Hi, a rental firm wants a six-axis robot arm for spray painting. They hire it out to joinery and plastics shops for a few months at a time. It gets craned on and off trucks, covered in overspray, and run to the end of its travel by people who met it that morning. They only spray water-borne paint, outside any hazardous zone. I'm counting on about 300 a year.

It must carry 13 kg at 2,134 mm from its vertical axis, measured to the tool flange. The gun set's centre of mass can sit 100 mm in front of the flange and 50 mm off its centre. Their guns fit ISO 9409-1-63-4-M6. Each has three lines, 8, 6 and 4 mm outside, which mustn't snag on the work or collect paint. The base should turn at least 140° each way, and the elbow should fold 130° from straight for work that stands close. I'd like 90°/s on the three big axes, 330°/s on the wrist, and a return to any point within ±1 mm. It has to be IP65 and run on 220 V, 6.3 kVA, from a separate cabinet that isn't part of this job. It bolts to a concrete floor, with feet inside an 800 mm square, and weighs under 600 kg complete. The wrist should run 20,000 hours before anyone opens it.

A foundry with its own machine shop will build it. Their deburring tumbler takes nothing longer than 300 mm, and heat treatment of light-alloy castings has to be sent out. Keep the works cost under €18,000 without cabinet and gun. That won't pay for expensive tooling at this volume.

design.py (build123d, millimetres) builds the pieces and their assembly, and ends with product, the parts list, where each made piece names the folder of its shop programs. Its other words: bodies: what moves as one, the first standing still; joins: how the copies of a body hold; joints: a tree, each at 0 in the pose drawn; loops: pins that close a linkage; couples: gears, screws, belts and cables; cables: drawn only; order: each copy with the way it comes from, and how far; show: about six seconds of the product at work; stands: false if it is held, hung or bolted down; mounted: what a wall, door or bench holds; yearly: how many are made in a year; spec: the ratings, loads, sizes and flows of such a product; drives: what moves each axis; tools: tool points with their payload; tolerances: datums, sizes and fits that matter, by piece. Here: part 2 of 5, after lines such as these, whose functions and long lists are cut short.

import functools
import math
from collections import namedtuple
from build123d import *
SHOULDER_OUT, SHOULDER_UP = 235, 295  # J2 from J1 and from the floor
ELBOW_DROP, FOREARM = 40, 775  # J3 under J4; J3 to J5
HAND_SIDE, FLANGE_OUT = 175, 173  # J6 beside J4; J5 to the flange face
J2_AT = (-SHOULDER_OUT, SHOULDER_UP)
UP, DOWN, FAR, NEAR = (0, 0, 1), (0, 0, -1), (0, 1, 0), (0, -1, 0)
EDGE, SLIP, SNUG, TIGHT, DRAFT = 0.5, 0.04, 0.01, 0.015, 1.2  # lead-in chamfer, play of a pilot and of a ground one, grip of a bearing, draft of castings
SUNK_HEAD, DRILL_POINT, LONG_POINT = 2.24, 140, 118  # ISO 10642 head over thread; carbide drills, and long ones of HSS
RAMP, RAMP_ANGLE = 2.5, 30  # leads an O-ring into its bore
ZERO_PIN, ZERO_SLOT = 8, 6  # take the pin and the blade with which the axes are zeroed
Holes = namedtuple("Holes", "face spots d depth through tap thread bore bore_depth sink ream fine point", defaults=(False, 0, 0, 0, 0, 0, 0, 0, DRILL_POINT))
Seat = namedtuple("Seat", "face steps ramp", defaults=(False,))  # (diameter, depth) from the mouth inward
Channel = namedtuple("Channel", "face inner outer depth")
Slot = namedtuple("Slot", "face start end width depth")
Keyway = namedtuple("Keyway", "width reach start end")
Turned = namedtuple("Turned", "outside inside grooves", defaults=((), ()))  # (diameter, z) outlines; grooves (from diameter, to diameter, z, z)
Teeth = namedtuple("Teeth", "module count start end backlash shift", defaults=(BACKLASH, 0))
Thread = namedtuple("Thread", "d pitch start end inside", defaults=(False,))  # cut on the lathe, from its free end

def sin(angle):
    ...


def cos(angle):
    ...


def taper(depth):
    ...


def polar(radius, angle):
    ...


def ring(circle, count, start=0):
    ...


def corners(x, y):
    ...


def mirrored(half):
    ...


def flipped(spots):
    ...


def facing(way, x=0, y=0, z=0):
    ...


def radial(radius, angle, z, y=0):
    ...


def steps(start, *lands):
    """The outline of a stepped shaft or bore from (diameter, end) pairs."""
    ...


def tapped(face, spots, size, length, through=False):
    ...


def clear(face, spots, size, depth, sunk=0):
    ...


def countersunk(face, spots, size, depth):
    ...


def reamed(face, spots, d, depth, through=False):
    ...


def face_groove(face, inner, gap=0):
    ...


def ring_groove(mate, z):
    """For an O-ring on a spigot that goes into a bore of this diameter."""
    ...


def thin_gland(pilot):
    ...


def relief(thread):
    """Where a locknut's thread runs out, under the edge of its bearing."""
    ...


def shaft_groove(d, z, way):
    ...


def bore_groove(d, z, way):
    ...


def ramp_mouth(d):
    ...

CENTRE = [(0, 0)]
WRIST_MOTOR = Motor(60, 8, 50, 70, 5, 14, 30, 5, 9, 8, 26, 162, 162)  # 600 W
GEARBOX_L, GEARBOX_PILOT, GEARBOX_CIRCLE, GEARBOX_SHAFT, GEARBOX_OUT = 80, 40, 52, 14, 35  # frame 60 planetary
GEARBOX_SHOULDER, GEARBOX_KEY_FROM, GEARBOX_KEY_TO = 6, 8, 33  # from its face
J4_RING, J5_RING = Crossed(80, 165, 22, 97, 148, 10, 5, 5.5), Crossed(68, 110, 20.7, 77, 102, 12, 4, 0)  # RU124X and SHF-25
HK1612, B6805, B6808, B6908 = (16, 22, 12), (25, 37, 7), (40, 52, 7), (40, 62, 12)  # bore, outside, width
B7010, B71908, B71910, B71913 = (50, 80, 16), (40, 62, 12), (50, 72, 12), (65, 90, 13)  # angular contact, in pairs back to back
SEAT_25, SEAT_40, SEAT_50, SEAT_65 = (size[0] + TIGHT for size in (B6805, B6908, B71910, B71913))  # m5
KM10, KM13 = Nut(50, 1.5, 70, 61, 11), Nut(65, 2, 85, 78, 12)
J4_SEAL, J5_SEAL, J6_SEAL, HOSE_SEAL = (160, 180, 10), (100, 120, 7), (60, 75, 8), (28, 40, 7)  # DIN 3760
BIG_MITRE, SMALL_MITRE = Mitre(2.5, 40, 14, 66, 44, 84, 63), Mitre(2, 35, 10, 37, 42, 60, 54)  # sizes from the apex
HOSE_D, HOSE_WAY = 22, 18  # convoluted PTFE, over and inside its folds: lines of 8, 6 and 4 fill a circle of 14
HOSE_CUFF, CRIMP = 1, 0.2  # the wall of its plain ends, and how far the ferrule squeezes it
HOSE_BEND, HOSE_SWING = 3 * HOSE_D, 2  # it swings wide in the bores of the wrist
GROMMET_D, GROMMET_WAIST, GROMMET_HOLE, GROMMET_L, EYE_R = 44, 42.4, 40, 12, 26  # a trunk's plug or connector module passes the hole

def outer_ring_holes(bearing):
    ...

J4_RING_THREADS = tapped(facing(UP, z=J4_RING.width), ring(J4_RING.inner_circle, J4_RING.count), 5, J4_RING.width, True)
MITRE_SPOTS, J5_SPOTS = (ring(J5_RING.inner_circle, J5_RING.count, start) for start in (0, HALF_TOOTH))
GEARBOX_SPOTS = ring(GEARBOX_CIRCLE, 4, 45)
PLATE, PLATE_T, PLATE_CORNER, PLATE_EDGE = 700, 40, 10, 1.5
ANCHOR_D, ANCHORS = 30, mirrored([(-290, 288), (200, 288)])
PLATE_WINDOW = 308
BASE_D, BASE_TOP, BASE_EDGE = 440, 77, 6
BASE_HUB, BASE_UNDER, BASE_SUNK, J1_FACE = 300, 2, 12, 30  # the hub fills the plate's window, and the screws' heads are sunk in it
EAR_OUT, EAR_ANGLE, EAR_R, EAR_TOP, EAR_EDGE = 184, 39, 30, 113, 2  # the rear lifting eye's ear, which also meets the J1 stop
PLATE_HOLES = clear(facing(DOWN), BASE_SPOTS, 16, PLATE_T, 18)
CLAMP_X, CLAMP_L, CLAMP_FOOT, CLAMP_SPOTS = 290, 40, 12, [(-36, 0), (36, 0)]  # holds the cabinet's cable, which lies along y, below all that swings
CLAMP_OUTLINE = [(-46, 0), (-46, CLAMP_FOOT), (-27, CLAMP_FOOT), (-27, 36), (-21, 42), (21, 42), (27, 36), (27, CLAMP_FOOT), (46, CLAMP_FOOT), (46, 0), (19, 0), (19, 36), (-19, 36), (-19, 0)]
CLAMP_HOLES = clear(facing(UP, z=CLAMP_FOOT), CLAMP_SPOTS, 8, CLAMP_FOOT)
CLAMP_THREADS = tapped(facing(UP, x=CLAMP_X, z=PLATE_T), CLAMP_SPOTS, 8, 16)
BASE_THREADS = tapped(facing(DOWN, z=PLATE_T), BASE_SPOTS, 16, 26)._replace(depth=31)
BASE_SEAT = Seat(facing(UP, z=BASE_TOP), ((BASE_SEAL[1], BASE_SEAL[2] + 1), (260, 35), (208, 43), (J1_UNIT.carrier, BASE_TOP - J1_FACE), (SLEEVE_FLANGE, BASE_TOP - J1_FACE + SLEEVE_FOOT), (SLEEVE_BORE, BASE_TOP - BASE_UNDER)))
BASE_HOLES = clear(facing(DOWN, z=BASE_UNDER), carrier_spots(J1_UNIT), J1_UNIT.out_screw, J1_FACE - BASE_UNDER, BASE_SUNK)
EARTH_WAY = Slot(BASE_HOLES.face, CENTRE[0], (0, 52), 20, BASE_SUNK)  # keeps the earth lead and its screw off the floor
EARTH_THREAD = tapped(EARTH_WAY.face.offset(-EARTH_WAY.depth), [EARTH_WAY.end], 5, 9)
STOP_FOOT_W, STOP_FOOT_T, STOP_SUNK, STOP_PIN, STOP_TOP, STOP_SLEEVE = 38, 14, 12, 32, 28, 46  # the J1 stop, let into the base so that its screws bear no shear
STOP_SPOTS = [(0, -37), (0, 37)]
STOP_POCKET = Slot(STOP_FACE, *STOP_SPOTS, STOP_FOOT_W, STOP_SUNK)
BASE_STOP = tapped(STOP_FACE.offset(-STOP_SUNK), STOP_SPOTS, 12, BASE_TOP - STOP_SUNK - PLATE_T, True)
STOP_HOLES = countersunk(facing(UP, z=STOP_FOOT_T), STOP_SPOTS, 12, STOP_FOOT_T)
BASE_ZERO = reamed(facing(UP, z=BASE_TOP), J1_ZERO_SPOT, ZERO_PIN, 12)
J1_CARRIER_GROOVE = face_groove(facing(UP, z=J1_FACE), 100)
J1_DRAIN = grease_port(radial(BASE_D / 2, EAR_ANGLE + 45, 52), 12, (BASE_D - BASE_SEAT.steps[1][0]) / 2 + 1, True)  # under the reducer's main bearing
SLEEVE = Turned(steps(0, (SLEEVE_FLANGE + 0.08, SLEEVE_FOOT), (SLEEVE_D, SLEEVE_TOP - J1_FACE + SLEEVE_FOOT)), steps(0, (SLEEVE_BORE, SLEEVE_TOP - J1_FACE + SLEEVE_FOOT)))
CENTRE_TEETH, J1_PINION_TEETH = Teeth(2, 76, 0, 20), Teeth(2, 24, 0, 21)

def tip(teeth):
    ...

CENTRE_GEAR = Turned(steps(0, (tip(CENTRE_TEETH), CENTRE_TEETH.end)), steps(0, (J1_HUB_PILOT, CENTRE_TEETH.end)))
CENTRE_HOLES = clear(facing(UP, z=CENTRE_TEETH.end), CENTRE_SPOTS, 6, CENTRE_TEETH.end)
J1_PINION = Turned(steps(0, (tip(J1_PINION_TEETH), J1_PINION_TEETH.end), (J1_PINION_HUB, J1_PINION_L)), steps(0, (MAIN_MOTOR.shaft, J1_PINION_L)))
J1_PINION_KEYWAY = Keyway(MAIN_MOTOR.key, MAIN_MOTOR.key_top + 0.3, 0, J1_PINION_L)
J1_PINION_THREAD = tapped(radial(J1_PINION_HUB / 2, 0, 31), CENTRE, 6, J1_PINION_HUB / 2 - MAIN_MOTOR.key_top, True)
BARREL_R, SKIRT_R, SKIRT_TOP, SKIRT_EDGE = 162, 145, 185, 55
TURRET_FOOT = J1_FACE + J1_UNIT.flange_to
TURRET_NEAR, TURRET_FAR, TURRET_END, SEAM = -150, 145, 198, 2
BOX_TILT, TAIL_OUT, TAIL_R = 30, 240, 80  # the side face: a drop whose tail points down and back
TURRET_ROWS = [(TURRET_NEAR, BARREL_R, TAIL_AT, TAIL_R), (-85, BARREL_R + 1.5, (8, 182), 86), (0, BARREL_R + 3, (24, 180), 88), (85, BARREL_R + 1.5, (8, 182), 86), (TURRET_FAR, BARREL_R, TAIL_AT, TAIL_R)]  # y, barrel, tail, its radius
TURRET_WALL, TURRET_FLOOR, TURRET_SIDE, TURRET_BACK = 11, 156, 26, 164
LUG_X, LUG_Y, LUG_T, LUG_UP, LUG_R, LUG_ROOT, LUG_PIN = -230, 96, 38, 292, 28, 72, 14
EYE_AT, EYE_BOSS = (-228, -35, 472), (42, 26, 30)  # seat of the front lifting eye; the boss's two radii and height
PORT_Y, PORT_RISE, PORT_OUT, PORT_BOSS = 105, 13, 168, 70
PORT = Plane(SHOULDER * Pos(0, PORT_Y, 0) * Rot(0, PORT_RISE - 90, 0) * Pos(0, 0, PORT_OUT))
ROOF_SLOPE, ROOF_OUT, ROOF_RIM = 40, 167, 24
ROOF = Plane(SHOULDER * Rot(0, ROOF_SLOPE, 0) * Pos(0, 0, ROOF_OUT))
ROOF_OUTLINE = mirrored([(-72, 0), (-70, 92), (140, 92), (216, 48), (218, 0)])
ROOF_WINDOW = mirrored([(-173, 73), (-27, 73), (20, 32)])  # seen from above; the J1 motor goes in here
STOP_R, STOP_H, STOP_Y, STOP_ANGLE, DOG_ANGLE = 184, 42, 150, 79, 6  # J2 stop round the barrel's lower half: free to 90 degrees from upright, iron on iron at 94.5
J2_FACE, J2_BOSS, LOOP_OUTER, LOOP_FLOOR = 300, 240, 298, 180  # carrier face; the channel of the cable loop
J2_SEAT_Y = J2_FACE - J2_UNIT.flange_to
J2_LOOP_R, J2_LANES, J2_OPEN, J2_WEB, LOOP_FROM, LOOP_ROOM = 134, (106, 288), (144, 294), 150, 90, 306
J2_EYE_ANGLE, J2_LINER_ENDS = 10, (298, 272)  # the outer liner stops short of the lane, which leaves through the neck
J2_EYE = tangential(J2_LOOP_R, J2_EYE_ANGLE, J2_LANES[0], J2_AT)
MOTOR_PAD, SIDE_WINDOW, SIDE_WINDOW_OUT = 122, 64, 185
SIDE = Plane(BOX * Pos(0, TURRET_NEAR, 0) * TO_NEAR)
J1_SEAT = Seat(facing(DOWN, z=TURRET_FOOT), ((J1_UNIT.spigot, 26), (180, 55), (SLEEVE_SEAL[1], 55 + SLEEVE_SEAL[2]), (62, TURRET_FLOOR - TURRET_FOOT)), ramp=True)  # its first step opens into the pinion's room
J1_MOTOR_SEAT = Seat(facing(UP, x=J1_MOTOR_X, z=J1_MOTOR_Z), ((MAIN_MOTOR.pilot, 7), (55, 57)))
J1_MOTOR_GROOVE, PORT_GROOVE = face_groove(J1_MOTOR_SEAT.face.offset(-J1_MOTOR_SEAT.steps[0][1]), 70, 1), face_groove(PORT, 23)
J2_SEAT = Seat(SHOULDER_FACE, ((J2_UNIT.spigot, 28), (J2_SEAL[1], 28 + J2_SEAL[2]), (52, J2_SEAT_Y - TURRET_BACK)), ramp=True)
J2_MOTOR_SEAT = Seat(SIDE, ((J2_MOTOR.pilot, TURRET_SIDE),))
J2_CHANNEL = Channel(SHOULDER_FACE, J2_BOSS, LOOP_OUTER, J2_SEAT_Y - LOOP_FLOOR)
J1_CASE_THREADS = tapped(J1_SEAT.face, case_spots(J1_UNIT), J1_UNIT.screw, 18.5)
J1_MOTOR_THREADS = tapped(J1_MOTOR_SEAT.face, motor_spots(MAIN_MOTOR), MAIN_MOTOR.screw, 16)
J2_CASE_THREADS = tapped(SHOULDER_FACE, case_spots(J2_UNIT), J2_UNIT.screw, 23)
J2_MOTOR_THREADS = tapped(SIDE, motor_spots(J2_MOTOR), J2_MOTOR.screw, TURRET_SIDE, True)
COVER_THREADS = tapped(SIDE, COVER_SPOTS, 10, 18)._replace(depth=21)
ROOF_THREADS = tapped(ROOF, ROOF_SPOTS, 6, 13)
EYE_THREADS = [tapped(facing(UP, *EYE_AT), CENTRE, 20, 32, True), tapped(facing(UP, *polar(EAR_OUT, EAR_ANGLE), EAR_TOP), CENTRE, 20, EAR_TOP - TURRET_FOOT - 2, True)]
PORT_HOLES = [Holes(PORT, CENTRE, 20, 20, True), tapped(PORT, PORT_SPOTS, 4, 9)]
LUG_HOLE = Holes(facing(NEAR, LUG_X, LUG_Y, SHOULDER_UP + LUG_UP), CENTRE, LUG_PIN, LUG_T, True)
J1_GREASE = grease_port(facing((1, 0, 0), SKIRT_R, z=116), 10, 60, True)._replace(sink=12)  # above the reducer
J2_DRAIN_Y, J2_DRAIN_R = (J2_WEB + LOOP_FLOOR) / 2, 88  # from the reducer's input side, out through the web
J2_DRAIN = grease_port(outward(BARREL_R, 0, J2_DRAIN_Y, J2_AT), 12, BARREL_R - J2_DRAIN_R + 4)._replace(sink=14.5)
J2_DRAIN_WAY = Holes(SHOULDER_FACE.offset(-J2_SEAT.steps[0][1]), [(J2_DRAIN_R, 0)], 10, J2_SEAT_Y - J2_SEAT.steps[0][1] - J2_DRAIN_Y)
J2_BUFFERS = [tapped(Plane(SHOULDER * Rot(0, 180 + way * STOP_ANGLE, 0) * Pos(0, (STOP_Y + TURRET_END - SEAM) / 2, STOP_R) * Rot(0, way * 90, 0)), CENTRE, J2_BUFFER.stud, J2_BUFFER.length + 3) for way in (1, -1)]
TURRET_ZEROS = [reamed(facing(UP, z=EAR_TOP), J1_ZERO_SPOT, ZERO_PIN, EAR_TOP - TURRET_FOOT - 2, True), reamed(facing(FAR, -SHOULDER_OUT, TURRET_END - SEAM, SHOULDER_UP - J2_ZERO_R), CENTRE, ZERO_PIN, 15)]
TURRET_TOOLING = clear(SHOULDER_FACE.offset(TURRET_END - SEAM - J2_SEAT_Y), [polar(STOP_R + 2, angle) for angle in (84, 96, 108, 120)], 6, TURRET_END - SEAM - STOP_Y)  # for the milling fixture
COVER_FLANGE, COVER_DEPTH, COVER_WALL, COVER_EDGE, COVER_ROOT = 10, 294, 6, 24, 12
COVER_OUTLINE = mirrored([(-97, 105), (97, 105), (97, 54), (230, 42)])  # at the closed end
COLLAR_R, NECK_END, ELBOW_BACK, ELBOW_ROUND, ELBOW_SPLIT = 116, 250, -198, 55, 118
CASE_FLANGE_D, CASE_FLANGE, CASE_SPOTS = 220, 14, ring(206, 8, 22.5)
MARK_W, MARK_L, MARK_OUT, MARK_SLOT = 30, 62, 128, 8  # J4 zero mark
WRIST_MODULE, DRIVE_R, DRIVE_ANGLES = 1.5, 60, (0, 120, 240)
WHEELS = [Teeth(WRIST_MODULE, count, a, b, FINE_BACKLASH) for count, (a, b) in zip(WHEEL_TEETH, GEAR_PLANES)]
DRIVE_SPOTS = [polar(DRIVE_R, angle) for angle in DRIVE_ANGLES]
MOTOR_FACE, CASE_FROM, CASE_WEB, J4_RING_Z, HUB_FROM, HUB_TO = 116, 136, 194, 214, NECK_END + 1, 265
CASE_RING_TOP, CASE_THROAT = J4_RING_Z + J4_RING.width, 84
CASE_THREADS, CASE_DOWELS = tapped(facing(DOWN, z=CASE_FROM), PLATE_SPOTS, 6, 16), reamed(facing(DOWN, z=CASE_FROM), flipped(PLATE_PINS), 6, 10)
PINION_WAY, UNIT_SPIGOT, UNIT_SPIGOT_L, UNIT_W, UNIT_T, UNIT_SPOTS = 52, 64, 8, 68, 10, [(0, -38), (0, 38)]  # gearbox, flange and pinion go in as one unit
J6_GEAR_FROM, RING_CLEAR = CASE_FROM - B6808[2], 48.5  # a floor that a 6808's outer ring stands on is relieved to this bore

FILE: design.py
MOTOR_PLATE_DOWELS = reamed(facing(DOWN, z=MOTOR_FACE), CASE_DOWELS.spots, 6, CASE_FROM - MOTOR_FACE, True)
GEARBOX_SEATS = [Seat(facing(DOWN, x, y, MOTOR_FACE).rotated((0, 0, angle)), (thin_gland(UNIT_SPIGOT), (UNIT_SPIGOT, UNIT_SPIGOT_L + 0.5), (PINION_WAY, CASE_FROM - MOTOR_FACE))) for (x, y), angle in zip(DRIVE_SPOTS, DRIVE_ANGLES)]
UNIT_THREADS = [tapped(seat.face, UNIT_SPOTS, 6, 12) for seat in GEARBOX_SEATS]  # blind, short of the grease
GEARBOX_FACE, PINION_SHANK = MOTOR_FACE - UNIT_T, 26
UNIT_SEAT = Seat(facing(DOWN, z=GEARBOX_FACE), (thin_gland(GEARBOX_PILOT), (GEARBOX_PILOT, 5.5), (PINION_SHANK + 4, UNIT_T + UNIT_SPIGOT_L)))
UNIT_HOLES = clear(UNIT_SEAT.face, UNIT_SPOTS, 6, UNIT_T)
GEARBOX_HOLES = clear(facing(UP, z=MOTOR_FACE + UNIT_SPIGOT_L), GEARBOX_SPOTS, 5, UNIT_T + UNIT_SPIGOT_L, UNIT_SPIGOT_L + 2)
PINION_FROM, PINION_SOCKET, PINION_BORE = GEARBOX_FACE + GEARBOX_SHOULDER, GEARBOX_FACE + GEARBOX_OUT + 3, GEARBOX_SHAFT - 0.02  # P6: shrunk on, over the key
PINION_KEYWAY = Keyway(WRIST_MOTOR.key, WRIST_MOTOR.key_top + 0.3, PINION_FROM, GEARBOX_FACE + GEARBOX_KEY_TO + 1)


def wrist_pinion(teeth):
    outside = steps(PINION_FROM, (PINION_SHANK, teeth.start), (tip(teeth), teeth.end), *([(PINION_SHANK, CASE_WEB - 2)] if teeth.end < CASE_WEB - 4 else []), (HK1612[0], CASE_WEB + HK1612[2]))
    return Turned(outside, [(PINION_BORE, PINION_FROM), (PINION_BORE, PINION_SOCKET), (0, PINION_SOCKET)], [(PINION_BORE, 19, PINION_KEYWAY.end, PINION_KEYWAY.end + 3)])


# Side-fit involute splines of module 1 and 20 degrees carry J5 and J6; a neck behind each lets the hob run out
J5_SPLINE, J6_SPLINE, SPLINE_L, SPLINE_PLAY, RUN_OUT = 48, 38, 24, 0.02, 12
SOCKET_L, CHIP_GROOVE, SPLINE_LEAD = 26, 4, 1.5  # the broached ends of the drive tubes
J5_TUBE, J6_TUBE = (55, 4), (45, 4)  # diameter and wall


def spline(count, start, length=SPLINE_L):
    return Teeth(1, count, start, start + length, SPLINE_PLAY, -0.5)


def neck(teeth, seat_end):
    """Between a spline and the cone that leads on to the next bearing seat."""
    ends = (seat_end + 1, teeth.start) if seat_end < teeth.start else (teeth.end, seat_end - 1)
    return (tip(teeth) + 1, tip(teeth) - 5, *ends)


HOSE_BORE, J5_BORE, J4_PILOT, J4_GEAR_SPOTS, SHOULDER_40 = 29, 40.5, 60, ring(70, 12), 44
GUIDE_SEAT, GUIDE_L = 30, 12  # an acetal bush in each end of the J6 tube's run keeps the hose off the steel
HOSE_GUIDE = Turned(steps(-GUIDE_L + 1, (GUIDE_SEAT + 0.1, 0), (34, 3)), [(HOSE_D + 4, 1 - GUIDE_L), (HOSE_D + 1, 5 - GUIDE_L), (HOSE_D + 1, -1), (HOSE_D + 4, 3)])
# The J5 gear overhangs two 71910s (C 15 kN), which its locknut preloads: the nearer one takes 3.2 kN at the rated torques, for 25,000 h at full speed
J5_BEARING_Z, J5_SPACER_L = 209, 30
J5_NUT_Z, J6_STEADY_Z = J5_BEARING_Z + 2 * B71910[2] + J5_SPACER_L, WHEELS[1].start  # the J6 gear's second bearing sits in the J5 gear
J5_GEAR_THREAD = Thread(KM10.bore, KM10.pitch, J5_NUT_Z + KM10.width + 2, J5_NUT_Z)
J5_GEAR_SPLINE = spline(J5_SPLINE, J5_GEAR_THREAD.start + RUN_OUT)
J6_GEAR_SPLINE = spline(J6_SPLINE, J5_GEAR_SPLINE.end + 6)
J5_SPACER = Turned(steps(0, (B71910[1] - 0.1, J5_SPACER_L)), steps(0, (66, J5_SPACER_L)))
J4_GEAR = Turned(steps(WHEELS[0].start, (tip(WHEELS[0]), WHEELS[0].end)), steps(WHEELS[0].start, (J4_PILOT, WHEELS[0].end)))
J4_GEAR_HOLES = clear(facing(DOWN, z=WHEELS[0].start), J4_GEAR_SPOTS, 4, WHEELS[0].end - WHEELS[0].start, 4.5)
J5_GEAR = Turned(
    steps(WHEELS[1].start, (tip(WHEELS[1]), WHEELS[1].end), (55, J5_BEARING_Z), (SEAT_50, J5_NUT_Z), (KM10.bore, J5_GEAR_THREAD.start), (tip(J5_GEAR_SPLINE), J5_GEAR_SPLINE.end)),
    steps(WHEELS[1].start, (B6808[1], J6_STEADY_Z + B6808[2] + 0.5), (RING_CLEAR, J6_STEADY_Z + B6808[2] + 2), (J5_BORE, J5_GEAR_SPLINE.end)),
    [relief(J5_GEAR_THREAD), neck(J5_GEAR_SPLINE, J5_GEAR_THREAD.start)],
)
J6_GEAR = Turned(
    steps(J6_GEAR_FROM, (SEAT_40, CASE_FROM), (SHOULDER_40, WHEELS[2].start), (tip(WHEELS[2]), WHEELS[2].end), (SHOULDER_40, J6_STEADY_Z), (SEAT_40, J6_STEADY_Z + B6808[2] + 1), (tip(J6_GEAR_SPLINE), J6_GEAR_SPLINE.end)),
    steps(J6_GEAR_FROM, (HOSE_BORE, J6_GEAR_SPLINE.end - GUIDE_L), (GUIDE_SEAT, J6_GEAR_SPLINE.end)),
    [neck(J6_GEAR_SPLINE, J6_GEAR_SPLINE.start - RUN_OUT)],
)

# ---------------------------------------------------------------- forearm
FOREARM_D, COLLAR_END, COLLAR_SCREW_Z = 190, 312, 286
FOREARM_WALL, FOREARM_FROM, SOCKET_PLAY = 10, HUB_TO + 3, 0.1
FOREARM_SOCKET, FOREARM_SEAT = FOREARM_D - 1, FOREARM_D - 2 * FOREARM_WALL + 2  # the tube's ends are machined outside and inside
FOREARM_BORE, HUB_END = FOREARM_D - 2 * FOREARM_WALL, FOREARM_FROM + 9
COLLAR_SPOTS, COLLAR_ANGLES = ring(210, 12, 15), range(0, 360, 30)
HUB_PILOTS = (J4_PILOT - SNUG, J4_RING.bore - SNUG)  # ground in one holding, so that the J4 gear runs true
HUB = Turned(
    steps(WHEELS[0].end - 4, (HUB_PILOTS[0], WHEELS[0].end), (78, J4_RING_Z), (HUB_PILOTS[1], CASE_RING_TOP), (112, CASE_RING_TOP + 1), (J4_SEAL[0], HUB_FROM), (2 * COLLAR_R, HUB_TO), (FOREARM_SOCKET - SLIP, FOREARM_FROM), (FOREARM_SEAT - 2 * SOCKET_PLAY, HUB_END)),
    steps(WHEELS[0].end - 4, (56.5, J5_BEARING_Z - 2), (66, J5_BEARING_Z), (B71910[1], FOREARM_FROM), (150, HUB_END)),
    [ring_groove(FOREARM_SEAT, FOREARM_FROM + 3), bore_groove(B71910[1], J5_NUT_Z, 1)],
)
HUB_HOLES = clear(facing(UP, z=FOREARM_FROM), J4_RING_THREADS.spots, 5, FOREARM_FROM - CASE_RING_TOP, 10)
HUB_THREADS = [tapped(facing(UP, z=HUB_TO), COLLAR_SPOTS, 5, HUB_TO - HUB_FROM, True), tapped(facing(DOWN, z=WHEELS[0].end), J4_GEAR_SPOTS, 4, 12)]
HUB_ACCESS = Holes(facing(UP, z=HUB_TO), CASE_SPOTS, 11, HUB_TO - HUB_FROM, True)  # for the screws of the gear case
HUB_MARK = Slot(facing(UP, z=HUB_TO), (0, 0.5 - COLLAR_R), (0, -COLLAR_R - 6), MARK_SLOT, HUB_TO - HUB_FROM)
COLLAR = Turned([(2 * COLLAR_R, HUB_TO), (2 * COLLAR_R, COLLAR_END - 14), (2 * COLLAR_R - 6, COLLAR_END - EDGE), (2 * (COLLAR_R - EDGE) - 6, COLLAR_END)], steps(HUB_TO, (FOREARM_SOCKET, COLLAR_END)))
COLLAR_MARK = Slot(radial(COLLAR_R, -90, HUB_TO), (-MARK_SLOT / 2, 0), (MARK_SLOT - 1, 0), MARK_SLOT, 4)
COLLAR_HOLES = clear(facing(UP, z=COLLAR_END), COLLAR_SPOTS, 5, COLLAR_END - HUB_TO, 12)
COLLAR_RADIALS = [clear(radial(COLLAR_R, angle, COLLAR_SCREW_Z), CENTRE, 8, COLLAR_R - FOREARM_SOCKET / 2 + 1, 10) for angle in COLLAR_ANGLES]

# ---------------------------------------------------------------- wrist, z from J5
WRIST_R, WRIST_FROM, WRIST_TIP, WRIST_NOSE, WRIST_SCREW_Z, WRIST_ANGLES = 103, -140, 100, 88, -110, range(0, 360, 36)
WRIST_CHEEKS, CHEEK_ROUND = [(22, 124), (190, 124)], 70  # y, z of the outline that goes on from the slanted face
LID_TILT, LID_AT, LID_D, LID_T, LID_TO = 20, (-80, -20), 144, 4, 92  # the slanted near face and its round cover
LID_FACE = Plane((0, *LID_AT), x_dir=(0, sin(LID_TILT), cos(LID_TILT)), z_dir=(0, -cos(LID_TILT), sin(LID_TILT)))
LID_SPOTS, LID_MOUTH = [polar(66, angle) for angle in (-72, 72, 180)], 116
WRIST_WALL, WRIST_BOSS_R, WRIST_BOSS_TO, WRIST_SIDE, J5_RING_Y, WRIST_WEB = 9, 68, 106, 61, 73, -68
FOREARM_TO, CARRIER_Z, CARRIER_PILOT, CARRIER_SEAT, CARRIER_T, CARRIER_SPOTS = -96, -88, 116, 164, 17, ring(138, 6)
FOREARM_L = FOREARM + FOREARM_TO - FOREARM_FROM
FOREARM_SPIGOT, SPIGOT_TO = FOREARM_SOCKET - SOCKET_PLAY, COLLAR_END - FOREARM_FROM + 1
FOREARM_ENDS = [Seat(end, ((FOREARM_SEAT, HUB_END - FOREARM_FROM + 1),), ramp=True) for end in (facing(DOWN), facing(UP, z=FOREARM_L))]
FOREARM_THREADS = [tapped(radial(FOREARM_SPIGOT / 2, angle, z - FOREARM_FROM), CENTRE, 8, FOREARM_WALL, True) for z, angles in ((COLLAR_SCREW_Z, COLLAR_ANGLES), (FOREARM + WRIST_SCREW_Z, WRIST_ANGLES)) for angle in angles]
WRIST_RADIALS = [countersunk(radial(WRIST_R - EDGE, angle, WRIST_SCREW_Z), CENTRE, 8, WRIST_R - FOREARM_SOCKET / 2) for angle in WRIST_ANGLES]
WRIST_SEAT = Seat(facing(DOWN, z=WRIST_FROM), ((FOREARM_SOCKET, FOREARM_TO - WRIST_FROM), (CARRIER_SEAT, CARRIER_Z - WRIST_FROM), (CARRIER_PILOT, WRIST_WEB - WRIST_FROM)))
CARRIER_LEAD_IN = Seat(facing(DOWN, z=FOREARM_TO), ((CARRIER_SEAT, RAMP + 1),), ramp=True)
WRIST_ZERO = Slot(facing(FAR, y=WRIST_BOSS_TO), (0, 2 - WRIST_BOSS_R), (0, -WRIST_BOSS_R - 6), ZERO_SLOT, 3)  # J5 is at zero when the hand's slot lies over it
J5_SEAT = Seat(facing(FAR, y=WRIST_BOSS_TO), ((J5_SEAL[1], J5_SEAL[2] + 1), (J5_RING.outside, WRIST_BOSS_TO - J5_RING_Y), (93, WRIST_BOSS_TO - WRIST_SIDE)))
LID_SEAT = Seat(LID_FACE, ((LID_MOUTH, 13),))
CARRIER_THREADS = tapped(facing(DOWN, z=CARRIER_Z), CARRIER_SPOTS, 6, 12)
J5_RING_THREADS = tapped(facing(FAR, y=J5_RING_Y), outer_ring_holes(J5_RING).spots, J5_RING.screw, J5_RING_Y - WRIST_SIDE, True)
LID_THREADS = tapped(LID_FACE, LID_SPOTS, 4, 8)


def lid(outside, mouth):
    return Turned([*steps(-6, (mouth - 0.2, 0)), (outside, 0), (outside, LID_T - 1.5), (outside - 3, LID_T)], [(mouth - 12, -6), (mouth - 12, 0), (0, 0)], [(mouth - 0.2, mouth - 2.4, -4, -2)])


def lid_holes(spots):
    return countersunk(facing(UP, z=LID_T), spots, 4, LID_T)


WRIST_LID = lid(LID_D, LID_MOUTH)

# The hubs in the wrist have z from the mitres' apex outward
# Every shaft runs in a preloaded pair, and every mitre gear is clamped on a shim or a spacer, which is ground to the length that gives its pair
# their backlash: screws and bell nuts follow it by 0.5 either way.
# At the rated torques the J5 hub's front 71913 (C 19 kN) takes 3.8 kN from both its mitres, for 30,000 h at full speed;
# the J6 hub's 6908 (C 13.7 kN) takes 1.7 kN, and each of the idler's 71908s (C 14 kN) 2.2 kN, for 45,000 h.
SHIM_T, SHIM_BORE, MITRE_FLANGE, MITRE_LIP, INNER_FROM = 2, 56, 90, 4, 67
SHIM_TO, LIP_FROM, LIP_BORE = BIG_MITRE.back + SHIM_T, BIG_MITRE.back - MITRE_LIP, BIG_MITRE.hub + SLIP  # a lip centres the large gear by its hub
MITRE_SPACER = Turned(steps(SMALL_MITRE.back, (SHOULDER_40 + 2, INNER_FROM)), steps(SMALL_MITRE.back, (B6908[0] + 0.2, INNER_FROM)))
# The ring under the J5 hub's shim, and the shim on the idler's collar, are ground to the lengths that preload their bearings
PRELOAD_RING, IDLER_SHIM = (SHIM_BORE, B6908[1] - 0.4), (B71908[0] + 0.4, SHOULDER_40 + 2)  # bore and outside
INNER_TO, IDLER_TO = INNER_FROM + B6908[2], HAND_SIDE - INNER_FROM
IDLER_COLLAR = IDLER_TO - B71908[2] - SHIM_T
HUB_FLANGE_TO, HUB_BEARING, CARRIER_TO, J6_HUB_TO = 73, 82, 143, 155
CARRIER = Turned(
    steps(HUB_FLANGE_TO + 5, (CARRIER_PILOT - SLIP, -CARRIER_Z), (CARRIER_SEAT - 0.2, 1 - FOREARM_TO), (FOREARM_SEAT - 2 * SOCKET_PLAY, CARRIER_T - CARRIER_Z), (104, CARRIER_TO)),
    steps(HUB_FLANGE_TO + 5, (B71913[1], HUB_BEARING + B71913[2]), (83, CARRIER_TO - B71913[2]), (B71913[1], CARRIER_TO)),
    [ring_groove(CARRIER_SEAT, 1.5 - CARRIER_Z), ring_groove(FOREARM_SEAT, 3 - FOREARM_TO)],
)
CARRIER_HOLES = clear(facing(UP, z=CARRIER_T - CARRIER_Z), CARRIER_SPOTS, 6, CARRIER_T, 7)
J5_HUB_THREAD = Thread(KM13.bore, KM13.pitch, J6_HUB_TO + 5, CARRIER_TO)
J5_HUB_SPLINE = spline(J5_SPLINE, J5_HUB_THREAD.start + RUN_OUT + 3)
J6_HUB_SPLINE = spline(J6_SPLINE, J5_HUB_SPLINE.end + 12)
J5_HUB = Turned(
    steps(LIP_FROM, (MITRE_FLANGE, HUB_FLANGE_TO), (69, HUB_BEARING), (SEAT_65, CARRIER_TO), (KM13.bore, J5_HUB_THREAD.start), (tip(J5_HUB_SPLINE), J5_HUB_SPLINE.end)),
    steps(LIP_FROM, (LIP_BORE, SHIM_TO), (B6908[1], INNER_TO + 1), (B6808[1], J6_HUB_TO), (RING_CLEAR, J6_HUB_TO + 1), (J5_BORE, J5_HUB_SPLINE.end)),
    [relief(J5_HUB_THREAD), neck(J5_HUB_SPLINE, J5_HUB_THREAD.start)],
)
J5_HUB_HOLES = clear(facing(UP, z=HUB_FLANGE_TO), MITRE_SPOTS, J5_RING.screw, HUB_FLANGE_TO - SHIM_TO)
NOSE_FROM, NOSE_L = SMALL_MITRE.recess + 2, 11
NOSE_SPLINE, NOSE_THREAD = spline(J6_SPLINE, NOSE_FROM, NOSE_L), Thread(30, 1, NOSE_FROM, NOSE_FROM + NOSE_L, True)
NOSE, NOSE_BORE, NOSE_NECK = (tip(NOSE_SPLINE), INNER_FROM), (NOSE_THREAD.d, NOSE_THREAD.end), neck(NOSE_SPLINE, INNER_FROM)
# The bronze nut in each nose has a bell mouth, on which the hose takes its bend
BELL_FROM, BELL_D, BELL_THROAT, BELL_CENTRE, BELL_R = 32, 50, HOSE_D + 3, HOSE_BEND - HOSE_SWING, HOSE_BEND - HOSE_D / 2 - 0.5
BELL_THREAD = Thread(NOSE_THREAD.d, NOSE_THREAD.pitch, NOSE_FROM + 9, NOSE_FROM + 1)
BELL_NUT = Turned(steps(BELL_FROM, (BELL_D, SMALL_MITRE.recess), (36, NOSE_FROM - 0.7), (BELL_THREAD.d, BELL_THREAD.start)), steps(BELL_FROM, (BELL_THROAT, BELL_THREAD.start)))
BELL_ENDS = [(2 * (BELL_CENTRE - math.sqrt(BELL_R**2 - (BELL_CENTRE - BELL_FROM) ** 2)), BELL_FROM), (BELL_THROAT, BELL_CENTRE - math.sqrt(BELL_R**2 - (BELL_CENTRE - BELL_THROAT / 2) ** 2))]
BELL_HOLES = Holes(facing(DOWN, z=BELL_FROM), ring(45, 2), 3, 5)  # for a pin spanner
J6_HUB = Turned(
    steps(NOSE_FROM, NOSE, (SEAT_40, INNER_TO), (SHOULDER_40, J6_HUB_TO - B6808[2]), (SEAT_40, J6_HUB_TO + 1), (tip(J6_HUB_SPLINE), J6_HUB_SPLINE.end)),
    steps(NOSE_FROM, NOSE_BORE, (HOSE_BORE, J6_HUB_SPLINE.end - GUIDE_L), (GUIDE_SEAT, J6_HUB_SPLINE.end)),
    [NOSE_NECK, neck(J6_HUB_SPLINE, J6_HUB_SPLINE.start - RUN_OUT)],
)
J5_SPINDLE = Turned(
    steps(LIP_FROM, (MITRE_FLANGE, J5_RING_Y - 1), (86, J5_RING_Y), (J5_RING.bore - SLIP, IDLER_TO + 2)),
    steps(LIP_FROM, (LIP_BORE, SHIM_TO), (B71908[1], INNER_TO), (SHIM_BORE, IDLER_TO - B71908[2]), (B71908[1], IDLER_TO + 2)),
)
J5_SPINDLE_HOLES = clear(facing(DOWN, z=SHIM_TO), flipped(J5_SPOTS), J5_RING.screw, J5_RING_Y - SHIM_TO)
IDLER_SPLINE = spline(J6_SPLINE, HAND_SIDE - NOSE_SPLINE.end, NOSE_L)
IDLER_THREAD = NOSE_THREAD._replace(start=IDLER_SPLINE.end, end=IDLER_SPLINE.start)
IDLER = Turned(
    steps(NOSE_FROM, NOSE, (SEAT_40, INNER_TO), (SHOULDER_40 + 2, IDLER_COLLAR), (SEAT_40, IDLER_TO), (tip(IDLER_SPLINE), IDLER_SPLINE.end)),
    steps(NOSE_FROM, NOSE_BORE, (HOSE_BORE, IDLER_THREAD.end), (IDLER_THREAD.d, IDLER_THREAD.start)),
    [NOSE_NECK, neck(IDLER_SPLINE, IDLER_TO)],
)
# Each drive tube is bonded on its hub in the wrist, and slides on its gear in the elbow with 6 of end float or more; J6 engages first
J5_TUBE_FROM, J6_TUBE_FROM = J5_GEAR_SPLINE.start + 6, J6_GEAR_SPLINE.start
J5_TUBE_L, J6_TUBE_L = (FOREARM - hub.end + SOCKET_L + CHIP_GROOVE - start for hub, start in ((J5_HUB_SPLINE, J5_TUBE_FROM), (J6_HUB_SPLINE, J6_TUBE_FROM)))


def tube_blank(tube, length):
    d, inside = tube[0], tube[0] - 2 * tube[1]
    mouth = inside + 2 * SPLINE_LEAD
    return Turned(steps(0, (d, length)), [(mouth, 0), (inside, SPLINE_LEAD), (inside, length - SPLINE_LEAD), (mouth, length)], [(inside, inside + 3, z, z + CHIP_GROOVE) for z in (SOCKET_L, length - SOCKET_L - CHIP_GROOVE)])


def tube_splines(count, length):
    return [spline(count, start, SOCKET_L) for start in (0, length - SOCKET_L)]


# ---------------------------------------------------------------- hand, z from J5 toward the tool
HAND_W, HAND_T, HAND_CROWN, HAND_TOP, HAND_TO, HAND_EDGE = 168, 126, 200, 104, 126, 8
BEARING_PLATE_T, FLANGE_D, FLANGE_STEP, FLANGE_NECK = 26, 108, 162, 104
HAND_WALL, HAND_ROOM_TO, J6_BEARING_Z, SPACER_L = 10, 60, 80, 10
J6_STACK_TO = J6_BEARING_Z + 2 * B7010[2] + SPACER_L
HAND_RING_Y = J5_RING_Y + J5_RING.width - HAND_SIDE
HAND_LID_D, HAND_MOUTH, HAND_LID_SPOTS, HAND_PAD = 108, 85, ring(96, 3), 65
HAND_CHEEK, HAND_TRACK, HAND_COLLAR, TRACK_BORE = 22, 16, 106, 92  # wall under the screws of the J5 stack; the seal ring's seat and its cast root
TRACK_SEAT, TRACK_FROM = TRACK_BORE + 0.08, 4.5
SEAL_RING = Turned([(J5_SEAL[0] - 1.2, TRACK_FROM), (J5_SEAL[0], TRACK_FROM + 1.5), (J5_SEAL[0], HAND_TRACK)], steps(TRACK_FROM, (TRACK_BORE, HAND_TRACK)))  # the J5 seal's hardened track, with a lead-in for its lip
HAND_SEAT = Seat(facing(UP, z=HAND_TO), ((B7010[1], HAND_TO - J6_BEARING_Z), (74, HAND_TO - HAND_ROOM_TO)))
HAND_GROOVE = face_groove(HAND_SEAT.face, B7010[1] + 8)
HAND_PILOT = Seat(facing(NEAR, y=HAND_RING_Y), ((J5_RING.bore, HAND_CHEEK),))
HAND_LID_SEAT = Seat(facing(FAR, y=HAND_PAD), ((HAND_MOUTH, HAND_PAD - HAND_RING_Y - HAND_CHEEK),))
HAND_HOLES = clear(facing(FAR, y=HAND_RING_Y + HAND_CHEEK), J5_SPOTS, J5_RING.screw, HAND_CHEEK)
HAND_RELIEF = Channel(HAND_PILOT.face, 86, TRACK_BORE + 2, 1)
HAND_ZERO = Slot(facing(NEAR, y=-HAND_T / 2), (0, WRIST_BOSS_R - 2), (0, WRIST_BOSS_R + 6), ZERO_SLOT, 2)
PLATE_SCREWS = corners(66, 28)
HAND_THREADS = [tapped(HAND_SEAT.face, PLATE_SCREWS, 6, 16), tapped(HAND_LID_SEAT.face, HAND_LID_SPOTS, 4, 8)]
GREASE_BOSS, GREASE_RISE = 22, 3
HAND_GREASE = tapped(facing(NEAR, y=-HAND_T / 2 - GREASE_RISE, z=J6_BEARING_Z + B7010[2] + SPACER_L / 2), CENTRE, 8, HAND_T / 2 + GREASE_RISE - B7010[1] / 2 + 1, True)
HAND_LID = lid(HAND_LID_D, HAND_MOUTH)
BEARING_PLATE_TO = HAND_TO + BEARING_PLATE_T
BEARING_PLATE_SEAT = Seat(facing(UP, z=BEARING_PLATE_TO), ((J6_SEAL[1], J6_SEAL[2] + 1), (71, BEARING_PLATE_TO - J6_STACK_TO)))
BEARING_PLATE_HOLES = clear(BEARING_PLATE_SEAT.face, PLATE_SCREWS, 6, BEARING_PLATE_T, 7)
# The spacer is ground to the length at which the bearing plate, screwed down, nips the outer rings by 0.02
SPACER = Turned(steps(0, (B7010[1] - 0.1, SPACER_L)), steps(0, (72, SPACER_L)), [(B7010[1] + 1, 77, 3, SPACER_L - 3)])  # the groove takes grease round
SPACER_HOLES = [Holes(radial(B7010[1] / 2, angle, SPACER_L / 2), CENTRE, 3, 5, True) for angle in range(0, 360, 90)]
NUT_FROM, RECESS = J6_BEARING_Z - KM10.width, 6
FLANGE_THREAD = Thread(KM10.bore, KM10.pitch, INNER_FROM, J6_BEARING_Z)
# The hose is crimped on a hardened sleeve, round which the flange turns on a ball bearing and a lip seal
HOSE_SEAL_Z, SLEEVE_BEARING_Z, HOSE_SPIGOT, SPIGOT_FROM, FERRULE_TO = FLANGE_OUT - RECESS - 1 - HOSE_SEAL[2], 146, 21, 118, 140
SLEEVE_COLLAR = SLEEVE_BEARING_Z + B6805[2]
HOSE_SLEEVE = Turned(
    steps(SPIGOT_FROM, (HOSE_SPIGOT, FERRULE_TO), (SEAT_25, SLEEVE_COLLAR), (HOSE_SEAL[0], FLANGE_OUT - RECESS - 0.5)),
    steps(SPIGOT_FROM, (HOSE_WAY, FLANGE_OUT - RECESS - 0.5)),
    [shaft_groove(B6805[0], SLEEVE_BEARING_Z, -1), *((HOSE_SPIGOT + 1, HOSE_SPIGOT - 0.8, z, z + 2) for z in range(SPIGOT_FROM + 4, FERRULE_TO - 6, 5))],
)
FERRULE_BORE = HOSE_SPIGOT + 2 * (HOSE_CUFF - CRIMP)  # as crimped
FERRULE = Turned(steps(SPIGOT_FROM - 6, (FERRULE_BORE + 2.5, FERRULE_TO)), steps(SPIGOT_FROM - 6, (FERRULE_BORE, FERRULE_TO - 3), (HOSE_SPIGOT, FERRULE_TO)))
TOOL_FLANGE = Turned(
    steps(NOSE_FROM, NOSE, (B7010[0], J6_STACK_TO), (J6_SEAL[0], BEARING_PLATE_TO + 1), (FLANGE_NECK, FLANGE_STEP), (FLANGE_D, FLANGE_OUT)),
    steps(NOSE_FROM, NOSE_BORE, (HOSE_BORE, SLEEVE_BEARING_Z - 3), (33.5, SLEEVE_BEARING_Z), (B6805[1], HOSE_SEAL_Z), (HOSE_SEAL[1], FLANGE_OUT)),
    [relief(FLANGE_THREAD), NOSE_NECK, bore_groove(B6805[1], SLEEVE_COLLAR, 1)],
)
TOOL_FACE = facing(UP, z=FLANGE_OUT).rotated((0, 0, 90))
TOOL_HOLES = [tapped(TOOL_FACE, ring(63, 4, 45), 6, 12), reamed(TOOL_FACE, [(31.5, 0)], 6, 10)]  # ISO 9409-1-63-4-M6
FLANGE_ZERO = Slot(TOOL_FACE, (0, FLANGE_D / 2), (0, FLANGE_D / 2 + 6), ZERO_SLOT, FLANGE_OUT - FLANGE_STEP)  # J6 is at zero when it lies over the plate's slot
PLATE_ZERO = Slot(BEARING_PLATE_SEAT.face, (0, FLANGE_D / 2), (0, HAND_T / 2 + 3), ZERO_SLOT, 2)


# ================================================================ sketches and features
def outline(points, plane=Plane.XY, corner=0):
    shape = Face(Wire.make_polygon([(x, y, 0) for x, y in points]))
    return plane * (shape.fillet_2d(corner, shape.vertices()) if corner else shape)


def grown(points, by):
    """A closed outline moved outward."""
    turn = by * math.copysign(1, sum(a[0] * b[1] - a[1] * b[0] for a, b in zip(points, points[1:] + points[:1])))
    moved = []
    for before, point, after in zip(points[-1:] + points, points, points[1:] + points[:1]):
        u, v = (Vector(point) - Vector(before)).normalized(), (Vector(after) - Vector(point)).normalized()
        moved.append((point[0] + turn * (u.Y + v.Y) / (1 + u.dot(v)), point[1] - turn * (u.X + v.X) / (1 + u.dot(v))))
    return moved


def across(y):
    """The plane at y, in which a sketch's x and y are the piece's x and z."""
    return facing(NEAR, y=y)

def drop(a, radius_a, b, radius_b, plane):
    """Two circles and their tangents."""
    way, spread = math.degrees(math.atan2(b[1] - a[1], b[0] - a[0])), math.degrees(math.acos((radius_a - radius_b) / math.dist(a, b)))
    big = [Vector(a) + Vector(polar(radius_a, way + angle)) for angle in (spread, 180, -spread)]
    small = [Vector(b) + Vector(polar(radius_b, way + angle)) for angle in (-spread, 0, spread)]
    return plane * Face(Wire([Edge.make_three_point_arc(*big), Edge.make_line(big[2], small[0]), Edge.make_three_point_arc(*small), Edge.make_line(small[2], big[0])]))


def disc(d, plane):
    return Face(Wire.make_circle(d / 2, plane))


def chamfered(points):
    """A half section (diameter, z), drawn anticlockwise, with its square outside corners broken."""
    broken = []
    for before, point, after in zip(points[-1:] + points, points, points[1:] + points[:1]):
        u, v = Vector((point[0] - before[0]) / 2, point[1] - before[1]), Vector((after[0] - point[0]) / 2, after[1] - point[1])
        size = min(EDGE, 0.4 * u.length, 0.4 * v.length)
        if point[0] and size > 0.25 and u.normalized().cross(v.normalized()).Z > 0.999:
            broken += [(point[0] + 2 * size * w.X, point[1] + size * w.Y) for w in (-u.normalized(), v.normalized())]
        else:
            broken.append(point)
    return broken


def eased(outside):
    """A step too low for a chamfer becomes a short cone that leads a bearing on."""
    points = list(outside)
    for k, (a, b) in enumerate(zip(outside, outside[1:])):
        if a[1] == b[1] and abs(a[0] - b[0]) < 1.5:
            low = k if a[0] < b[0] else k + 1
            points[low] = (points[low][0], a[1] + (1 if low > k else -1))
    return points


def half_section(turned):
    low, high = turned.outside[0][1], turned.outside[-1][1]
    inside = list(turned.inside) or [(0, low)]
    return chamfered([*eased(turned.outside), *([(0, high)] if inside[-1][1] < high else []), *inside[::-1]])


def spin(points, plane=Plane.XY, mode=Mode.ADD, arc=360):
    """Revolves (diameter, height) points about the plane's z."""
    section = outline([(d / 2, h) for d, h in points], Plane(plane.origin, plane.x_dir, -plane.y_dir))
    return revolve(section, Axis(plane.origin, plane.z_dir), arc, mode=mode)


def band(inner, outer, start, end):
    return [(inner, start), (outer, start), (outer, end), (inner, end)]


def sector(points, angles, axis=(0, 0), mode=Mode.ADD):
    """Revolves (diameter, y) points between two angles about an axis along y."""
    start, end = angles
    spin(points, Plane((axis[0], 0, axis[1]), (cos(end), 0, sin(end)), FAR), mode, end - start)


def rest_of(angles):
    return angles[1], angles[0] + 360


def cable_eye(face, root):
    """Leaves a lug in a cored room, with a hole for a grommet."""
    extrude(drop((0, 0), EYE_R, root, EYE_R, face), GROMMET_L, -face.z_dir, mode=Mode.SUBTRACT)
    extrude(disc(GROMMET_HOLE, face), GROMMET_L, -face.z_dir)


def turn(turned):
    spin(half_section(turned))
    for groove in turned.grooves:
        spin(band(*groove), mode=Mode.SUBTRACT)


def point_length(d, angle=DRILL_POINT):
    return d / 2 / math.tan(math.radians(angle / 2))


def hole_shape(holes):
    lands = [(holes.bore, holes.bore_depth)] * bool(holes.bore) + [(holes.tap or holes.ream, holes.thread)] * bool(holes.thread) + [(holes.d, holes.depth)] * (holes.depth > max(holes.thread, holes.bore_depth))
    wall = steps(0, *lands)
    if holes.sink:
        wall = [(holes.sink + 2, -1), (wall[0][0], (holes.sink - wall[0][0]) / 2), *wall[1:]]
    floor = wall[-1][1] + (0 if holes.through or not holes.depth else point_length(holes.d, holes.point))
    return Solid.revolve(outline([(d / 2, -depth) for d, depth in [(0, wall[0][1]), *wall, (0, floor)]], Plane.XZ), 360, Axis.Z)


def spots(holes):
    return [holes.face.location * Pos(x, y) for x, y in holes.spots]


def drill(*patterns):
    add([place * hole_shape(holes) for holes in patterns for place in spots(holes)], mode=Mode.SUBTRACT)


def bore(*seats):
    for seat in seats:
        wall, top = [], 0
        for d, depth in seat.steps:
            mouth = [(ramp_mouth(d), 0), (d, -RAMP)] if seat.ramp else [(d + 2 * EDGE, 0), (d, -EDGE)]
            wall += [*([(d, -top)] if top else mouth), (d, -depth)]
            top = depth
        spin([(0, 0), *wall, (0, -top)], seat.face, Mode.SUBTRACT)


def break_rim(face, d):
    """Chamfers the outside edge of a round face."""
    spin([(d - 2 * EDGE, 0), (d + 2, 0), (d + 2, -EDGE - 1)], face, Mode.SUBTRACT)


def channel(*cuts):
    for cut in cuts:
        spin(band(cut.inner, cut.outer, -cut.depth, 0), cut.face, Mode.SUBTRACT)


def slot(*cuts):
    for cut in cuts:
        extrude(drop(cut.start, cut.width / 2, cut.end, cut.width / 2, cut.face), cut.depth, -cut.face.z_dir, mode=Mode.SUBTRACT)


def pocket_outline(cut):
    return outline(corners(cut.width / 2, cut.length / 2), cut.face, cut.corner)


def pocket(*cuts):
    for cut in cuts:
        extrude(pocket_outline(cut), cut.depth, -cut.face.z_dir, mode=Mode.SUBTRACT)


def keyway(cut):
    extrude(outline(mirrored([(0, cut.width / 2), (cut.reach, cut.width / 2)]), facing(UP, z=cut.start)), cut.end - cut.start, UP, mode=Mode.SUBTRACT)


def half_tooth(module, count, radius, backlash, shift=0):
    """Half of the angle that a 20 degree involute tooth takes at this radius."""
    pitch = module * count / 2
    press = math.acos(min(pitch * cos(20) / radius, 1))
    thickness = module * (math.pi / 2 + 2 * shift * math.tan(math.radians(20))) - backlash
    return math.degrees(thickness / (2 * pitch) + math.tan(math.radians(20)) - math.radians(20) - math.tan(press) + press)


def cut_teeth(teeth):
    """Spur teeth, with the middle of a tooth on +x."""
    pitch, step = teeth.module * teeth.count / 2, 360 / teeth.count
    root, top = (pitch + (rise + teeth.shift) * teeth.module for rise in (-1.25, 1.1))
    foot = max(root, pitch * cos(20))
    flank = [(r, half_tooth(teeth.module, teeth.count, r, teeth.backlash, teeth.shift)) for r in (foot, (foot + top) / 2, top)]
    left, right = [polar(r, a) for r, a in flank], [polar(r, step - a) for r, a in flank]
    floor = [polar(root, flank[0][1]), polar(root, step - flank[0][1])]
    straight = [(left[2], right[2]), floor] + [(floor[0], left[0]), (floor[1], right[0])] * (foot > root)
    gap = Face(Wire([Edge.make_three_point_arc(*left), Edge.make_three_point_arc(*right), *(Edge.make_line(a, b) for a, b in straight)]))
    extrude([Pos(0, 0, teeth.start) * Rot(0, 0, k * step) * gap for k in range(teeth.count)], teeth.end - teeth.start, UP, mode=Mode.SUBTRACT)


def spline_flanks(teeth):
    """Three points on each flank of a splined bore, in their order round it."""
    flank = [(r, half_tooth(teeth.module, teeth.count, r, 0, teeth.shift)) for r in (teeth.module * (teeth.count + rise) / 2 for rise in (-1.1, 0.2, 1.6))]
    return [[polar(r, k * 360 / teeth.count + way * a) for r, a in flank[::-way]] for k in range(teeth.count) for way in (-1, 1)]


def cut_splined_bore(teeth):
    flanks = spline_flanks(teeth)
    edges = [edge for flank, after in zip(flanks, flanks[1:] + flanks[:1]) for edge in (Edge.make_three_point_arc(*flank), Edge.make_line(flank[-1], after[0]))]
    extrude(Pos(0, 0, teeth.start) * Face(Wire(edges)), teeth.end - teeth.start, UP, mode=Mode.SUBTRACT)


def boss(plane, d, depth, root=None):
    """A round cast boss that reaches back from its face."""
    spin([(0, 0), (d, 0), (root or d + 2 * taper(depth), -depth), (0, -depth)], plane)


def lug(points, plane, reach, corner=0):
    """A drafted lug that rises from the parting plane; the outline is that of its top."""
    loft([outline(grown(points, taper(abs(reach))), plane, corner and corner + taper(abs(reach))), outline(points, plane.offset(reach), corner)], ruled=True)


def ridge(points, plane, half, mode=Mode.ADD, corner=0):
    """A lug that lies across the parting plane, drafted both ways."""
    loft([outline(grown(points, grow), plane.offset(side), corner and corner + grow) for side, grow in ((-half, 0), (0, taper(half)), (half, 0))], ruled=True, mode=mode)


PARTING_X = Plane.YZ


# ================================================================ floor plate and base
def make_floor_plate():
    with BuildPart() as plate:
        with BuildSketch():
            RectangleRounded(PLATE, PLATE, PLATE_CORNER)
            with Locations(ANCHORS):
                Circle(ANCHOR_D / 2, mode=Mode.SUBTRACT)
        extrude(amount=PLATE_T)
        chamfer(plate.edges().group_by(Axis.Z)[-1], PLATE_EDGE)
        Hole(PLATE_WINDOW / 2)
        drill(PLATE_HOLES, CLAMP_THREADS)
    return plate.part


def make_cable_clamp():
    with BuildPart() as clamp:
        extrude(outline(CLAMP_OUTLINE, across(CLAMP_L / 2)), CLAMP_L, NEAR)
        drill(CLAMP_HOLES)
    return clamp.part


def base_skin():
    with BuildPart() as base:
        spin([(0, BASE_UNDER), (BASE_HUB, BASE_UNDER), (BASE_HUB, PLATE_T), (BASE_D, PLATE_T), (BASE_D - 2 * taper(BASE_TOP - PLATE_T), BASE_TOP), (0, BASE_TOP)])
        fillet(base.edges().group_by(Axis.Z)[-1], BASE_EDGE)
    return base.part


def make_base():
    with BuildPart() as base:
        add(base_skin())
        bore(BASE_SEAT)
        channel(J1_CARRIER_GROOVE)
        slot(STOP_POCKET, EARTH_WAY)
        drill(BASE_THREADS, BASE_HOLES, BASE_STOP, BASE_ZERO, EARTH_THREAD, J1_DRAIN)
    return base.part


def stop_outline(z=0):
    return drop(STOP_SPOTS[0], (STOP_FOOT_W - SLIP) / 2, STOP_SPOTS[1], (STOP_FOOT_W - SLIP) / 2, facing(UP, z=z))


def make_j1_stop():
    with BuildPart() as stop:
        extrude(stop_outline(), STOP_FOOT_T, UP)
        spin([(0, STOP_FOOT_T), (STOP_PIN, STOP_FOOT_T), (STOP_PIN, STOP_TOP - EDGE), (STOP_PIN - 2 * EDGE, STOP_TOP), (0, STOP_TOP)])
        drill(STOP_HOLES)
    return stop.part


def turned_piece(turned, *patterns, slots=(), teeth=()):
    with BuildPart() as piece:
        turn(turned)
        slot(*slots)
        if patterns:
            drill(*patterns)
        for each in teeth:
            cut_teeth(each)
    return piece.part


def make_cable_sleeve():
    return turned_piece(SLEEVE)


def make_centre_gear():
    with BuildPart() as gear:
        turn(CENTRE_GEAR)
        drill(CENTRE_HOLES)
        cut_teeth(CENTRE_TEETH)
    return gear.part


def make_j1_pinion():
    with BuildPart() as pinion:
        turn(J1_PINION)
        keyway(J1_PINION_KEYWAY)
        drill(J1_PINION_THREAD)
        cut_teeth(J1_PINION_TEETH)
    return pinion.part


# ================================================================ turret
def transport_lug():
    with BuildPart() as fin:
        extrude(drop((LUG_X, SHOULDER_UP + 85), LUG_ROOT, (LUG_X, SHOULDER_UP + LUG_UP), LUG_R, across(LUG_Y)), LUG_T, FAR)
        fillet(fin.edges().filter_by(Axis.Y, reverse=True), 7)
    return fin.part


@functools.cache
def turret_skin():
    with BuildPart() as turret:
        loft([drop(J2_AT, barrel, tail, tail_r, across(y)) for y, barrel, tail, tail_r in TURRET_ROWS], ruled=True)
        add(transport_lug())
        fillet(turret.edges(Select.NEW), 6)
        axis = facing(FAR, -SHOULDER_OUT, 0, SHOULDER_UP)
        spin([(0, TURRET_FAR), (2 * BARREL_R, TURRET_FAR), (2 * BARREL_R - 2, TURRET_END), (J2_BOSS, TURRET_END), (J2_BOSS, J2_SEAT_Y), (0, J2_SEAT_Y)], axis)
        with BuildSketch(Plane.XZ) as skirt:
            with Locations((0, TURRET_FOOT)):
                Rectangle(SKIRT_R, SKIRT_TOP - TURRET_FOOT, align=Align.MIN)
            fillet(skirt.vertices().group_by(Axis.X)[-1].sort_by(Axis.Y)[-1], SKIRT_EDGE)
        revolve(axis=Axis.Z)
        # Pad for the connector plate
        extrude(outline(ROOF_OUTLINE, ROOF), ROOF_RIM + 20, -ROOF.z_dir)
        # Lifting boss and port boss
        boss(facing(UP, *EYE_AT), 2 * EYE_BOSS[1], EYE_BOSS[2], 2 * EYE_BOSS[0])
        boss(PORT, PORT_BOSS, 14, PORT_BOSS + 12)
        # Ear and J2 stop
        with BuildPart() as ear:
            extrude(drop(polar(SKIRT_R - 45, EAR_ANGLE), EAR_R + 8, polar(EAR_OUT, EAR_ANGLE), EAR_R, facing(UP, z=TURRET_FOOT + 2)), EAR_TOP - TURRET_FOOT - 2, UP)
            fillet(ear.edges().group_by(Axis.Z)[-1], EAR_EDGE)
        spin(band(2 * BARREL_R - 12, 2 * STOP_R + STOP_H, STOP_Y, TURRET_END - SEAM), axis.rotated((0, 90 - STOP_ANGLE, 0)), arc=2 * STOP_ANGLE)
    return turret.part


@functools.cache
def turret_room():
    """The cored room, with its windows."""
    with BuildPart() as room:
        loft([drop(J2_AT, barrel - TURRET_WALL, tail, tail_r - TURRET_WALL - 3, across(y)) for y, barrel, tail, tail_r in TURRET_ROWS], ruled=True)
        split(bisect_by=facing(FAR, y=TURRET_NEAR + TURRET_SIDE))
        split(bisect_by=facing(NEAR, y=TURRET_FAR - TURRET_WALL))
        split(bisect_by=facing(UP, z=TURRET_FLOOR))
        extrude(outline(corners(MOTOR_PAD / 2, MOTOR_PAD / 2), J1_MOTOR_SEAT.face, 10), 10, DOWN, mode=Mode.SUBTRACT)
        extrude(outline(grown(ROOF_OUTLINE, 2), ROOF), ROOF_RIM, -ROOF.z_dir, mode=Mode.SUBTRACT)
        extrude(disc(2 * EYE_BOSS[1], facing(UP, *EYE_AT)), EYE_THREADS[0].depth, DOWN, mode=Mode.SUBTRACT)
        extrude(disc(PORT_BOSS - 10, PORT), PORT_HOLES[0].depth, -PORT.z_dir, mode=Mode.SUBTRACT)
        # The cable loop's room: the opening for its U, the web that carries the reducer, a shelf under the standing run, and the eye
        extrude(disc(LOOP_ROOM, facing(FAR, -SHOULDER_OUT, LOOP_FROM, SHOULDER_UP)), TURRET_BACK - LOOP_FROM)
        sector(band(J2_BOSS - 4, LOOP_ROOM, TURRET_BACK, LOOP_FLOOR + 2), J2_OPEN, J2_AT)
        sector(band(2 * J2_DRAIN_R - 36, LOOP_ROOM + 2, J2_WEB, TURRET_BACK + 1), rest_of(J2_OPEN), J2_AT, Mode.SUBTRACT)
        sector(band(J2_BOSS - 16, J2_BOSS + 2, LOOP_FROM + 2, TURRET_BACK), (J2_EYE_ANGLE + 15, J2_OPEN[0] - 2), J2_AT, Mode.SUBTRACT)
        cable_eye(J2_EYE, (0, J2_LANES[0] - J2_WEB))
        extrude(outline(ROOF_WINDOW, facing(UP, z=215), 8), 270, UP)
        extrude(disc(SIDE_WINDOW, Plane(SIDE.location * Pos(SIDE_WINDOW_OUT, 0, 4))), TURRET_SIDE + 10, FAR)
    return room.part


def make_turret():
    with BuildPart() as turret:
        add(turret_skin())
        add(turret_room(), mode=Mode.SUBTRACT)
        bore(J1_SEAT, J1_MOTOR_SEAT, J2_SEAT, J2_MOTOR_SEAT)
        channel(J2_CHANNEL, J1_MOTOR_GROOVE, PORT_GROOVE)
        drill(J1_CASE_THREADS, J1_MOTOR_THREADS, J2_CASE_THREADS, J2_MOTOR_THREADS, COVER_THREADS, ROOF_THREADS, J2_DRAIN_WAY, TURRET_TOOLING, LUG_HOLE, *EYE_THREADS, *PORT_HOLES, J1_GREASE, *J2_BUFFERS, *TURRET_ZEROS)
        drill(J2_DRAIN)
    return turret.part


def cover_box(wall):
    """The box over the J2 motor, or with a wall the room in it."""
    with BuildPart() as box:
        loft([outline(grown(COVER_OUTLINE, taper(COVER_DEPTH - z) - wall), facing(UP, z=z)) for z in (-4 if wall else COVER_FLANGE, COVER_DEPTH - wall)], ruled=True)
        hollow = [e for e in box.edges().filter_by(Plane.XY, reverse=True) if abs(e.center().X - COVER_OUTLINE[2][0]) < 15 and abs(e.center().Y) < 75]
        fillet(hollow, COVER_ROOT + 2 + wall)
        fillet([e for e in box.edges() if e.center().Z > 20 and (e.bounding_box().size.Z < 1 or abs(e.center().Y) > 75 or e.center().X > 200)], COVER_EDGE - wall)
    return box.part


@functools.cache
def cover_skin():
    with BuildPart() as cover:
        loft([drop((0, 0), BARREL_R - taper(z), (TAIL_OUT, 0), TAIL_R - taper(z), facing(UP, z=z)) for z in (0, COVER_FLANGE)], ruled=True)
        add(cover_box(0))
        fillet([e for e in cover.edges().filter_by_position(Axis.Z, COVER_FLANGE - 0.1, COVER_FLANGE + 0.1) if e in cover.faces().filter_by(Plane.XY).sort_by(Axis.Z)[1].inner_wires()[0].edges()], COVER_ROOT)
    return cover.part
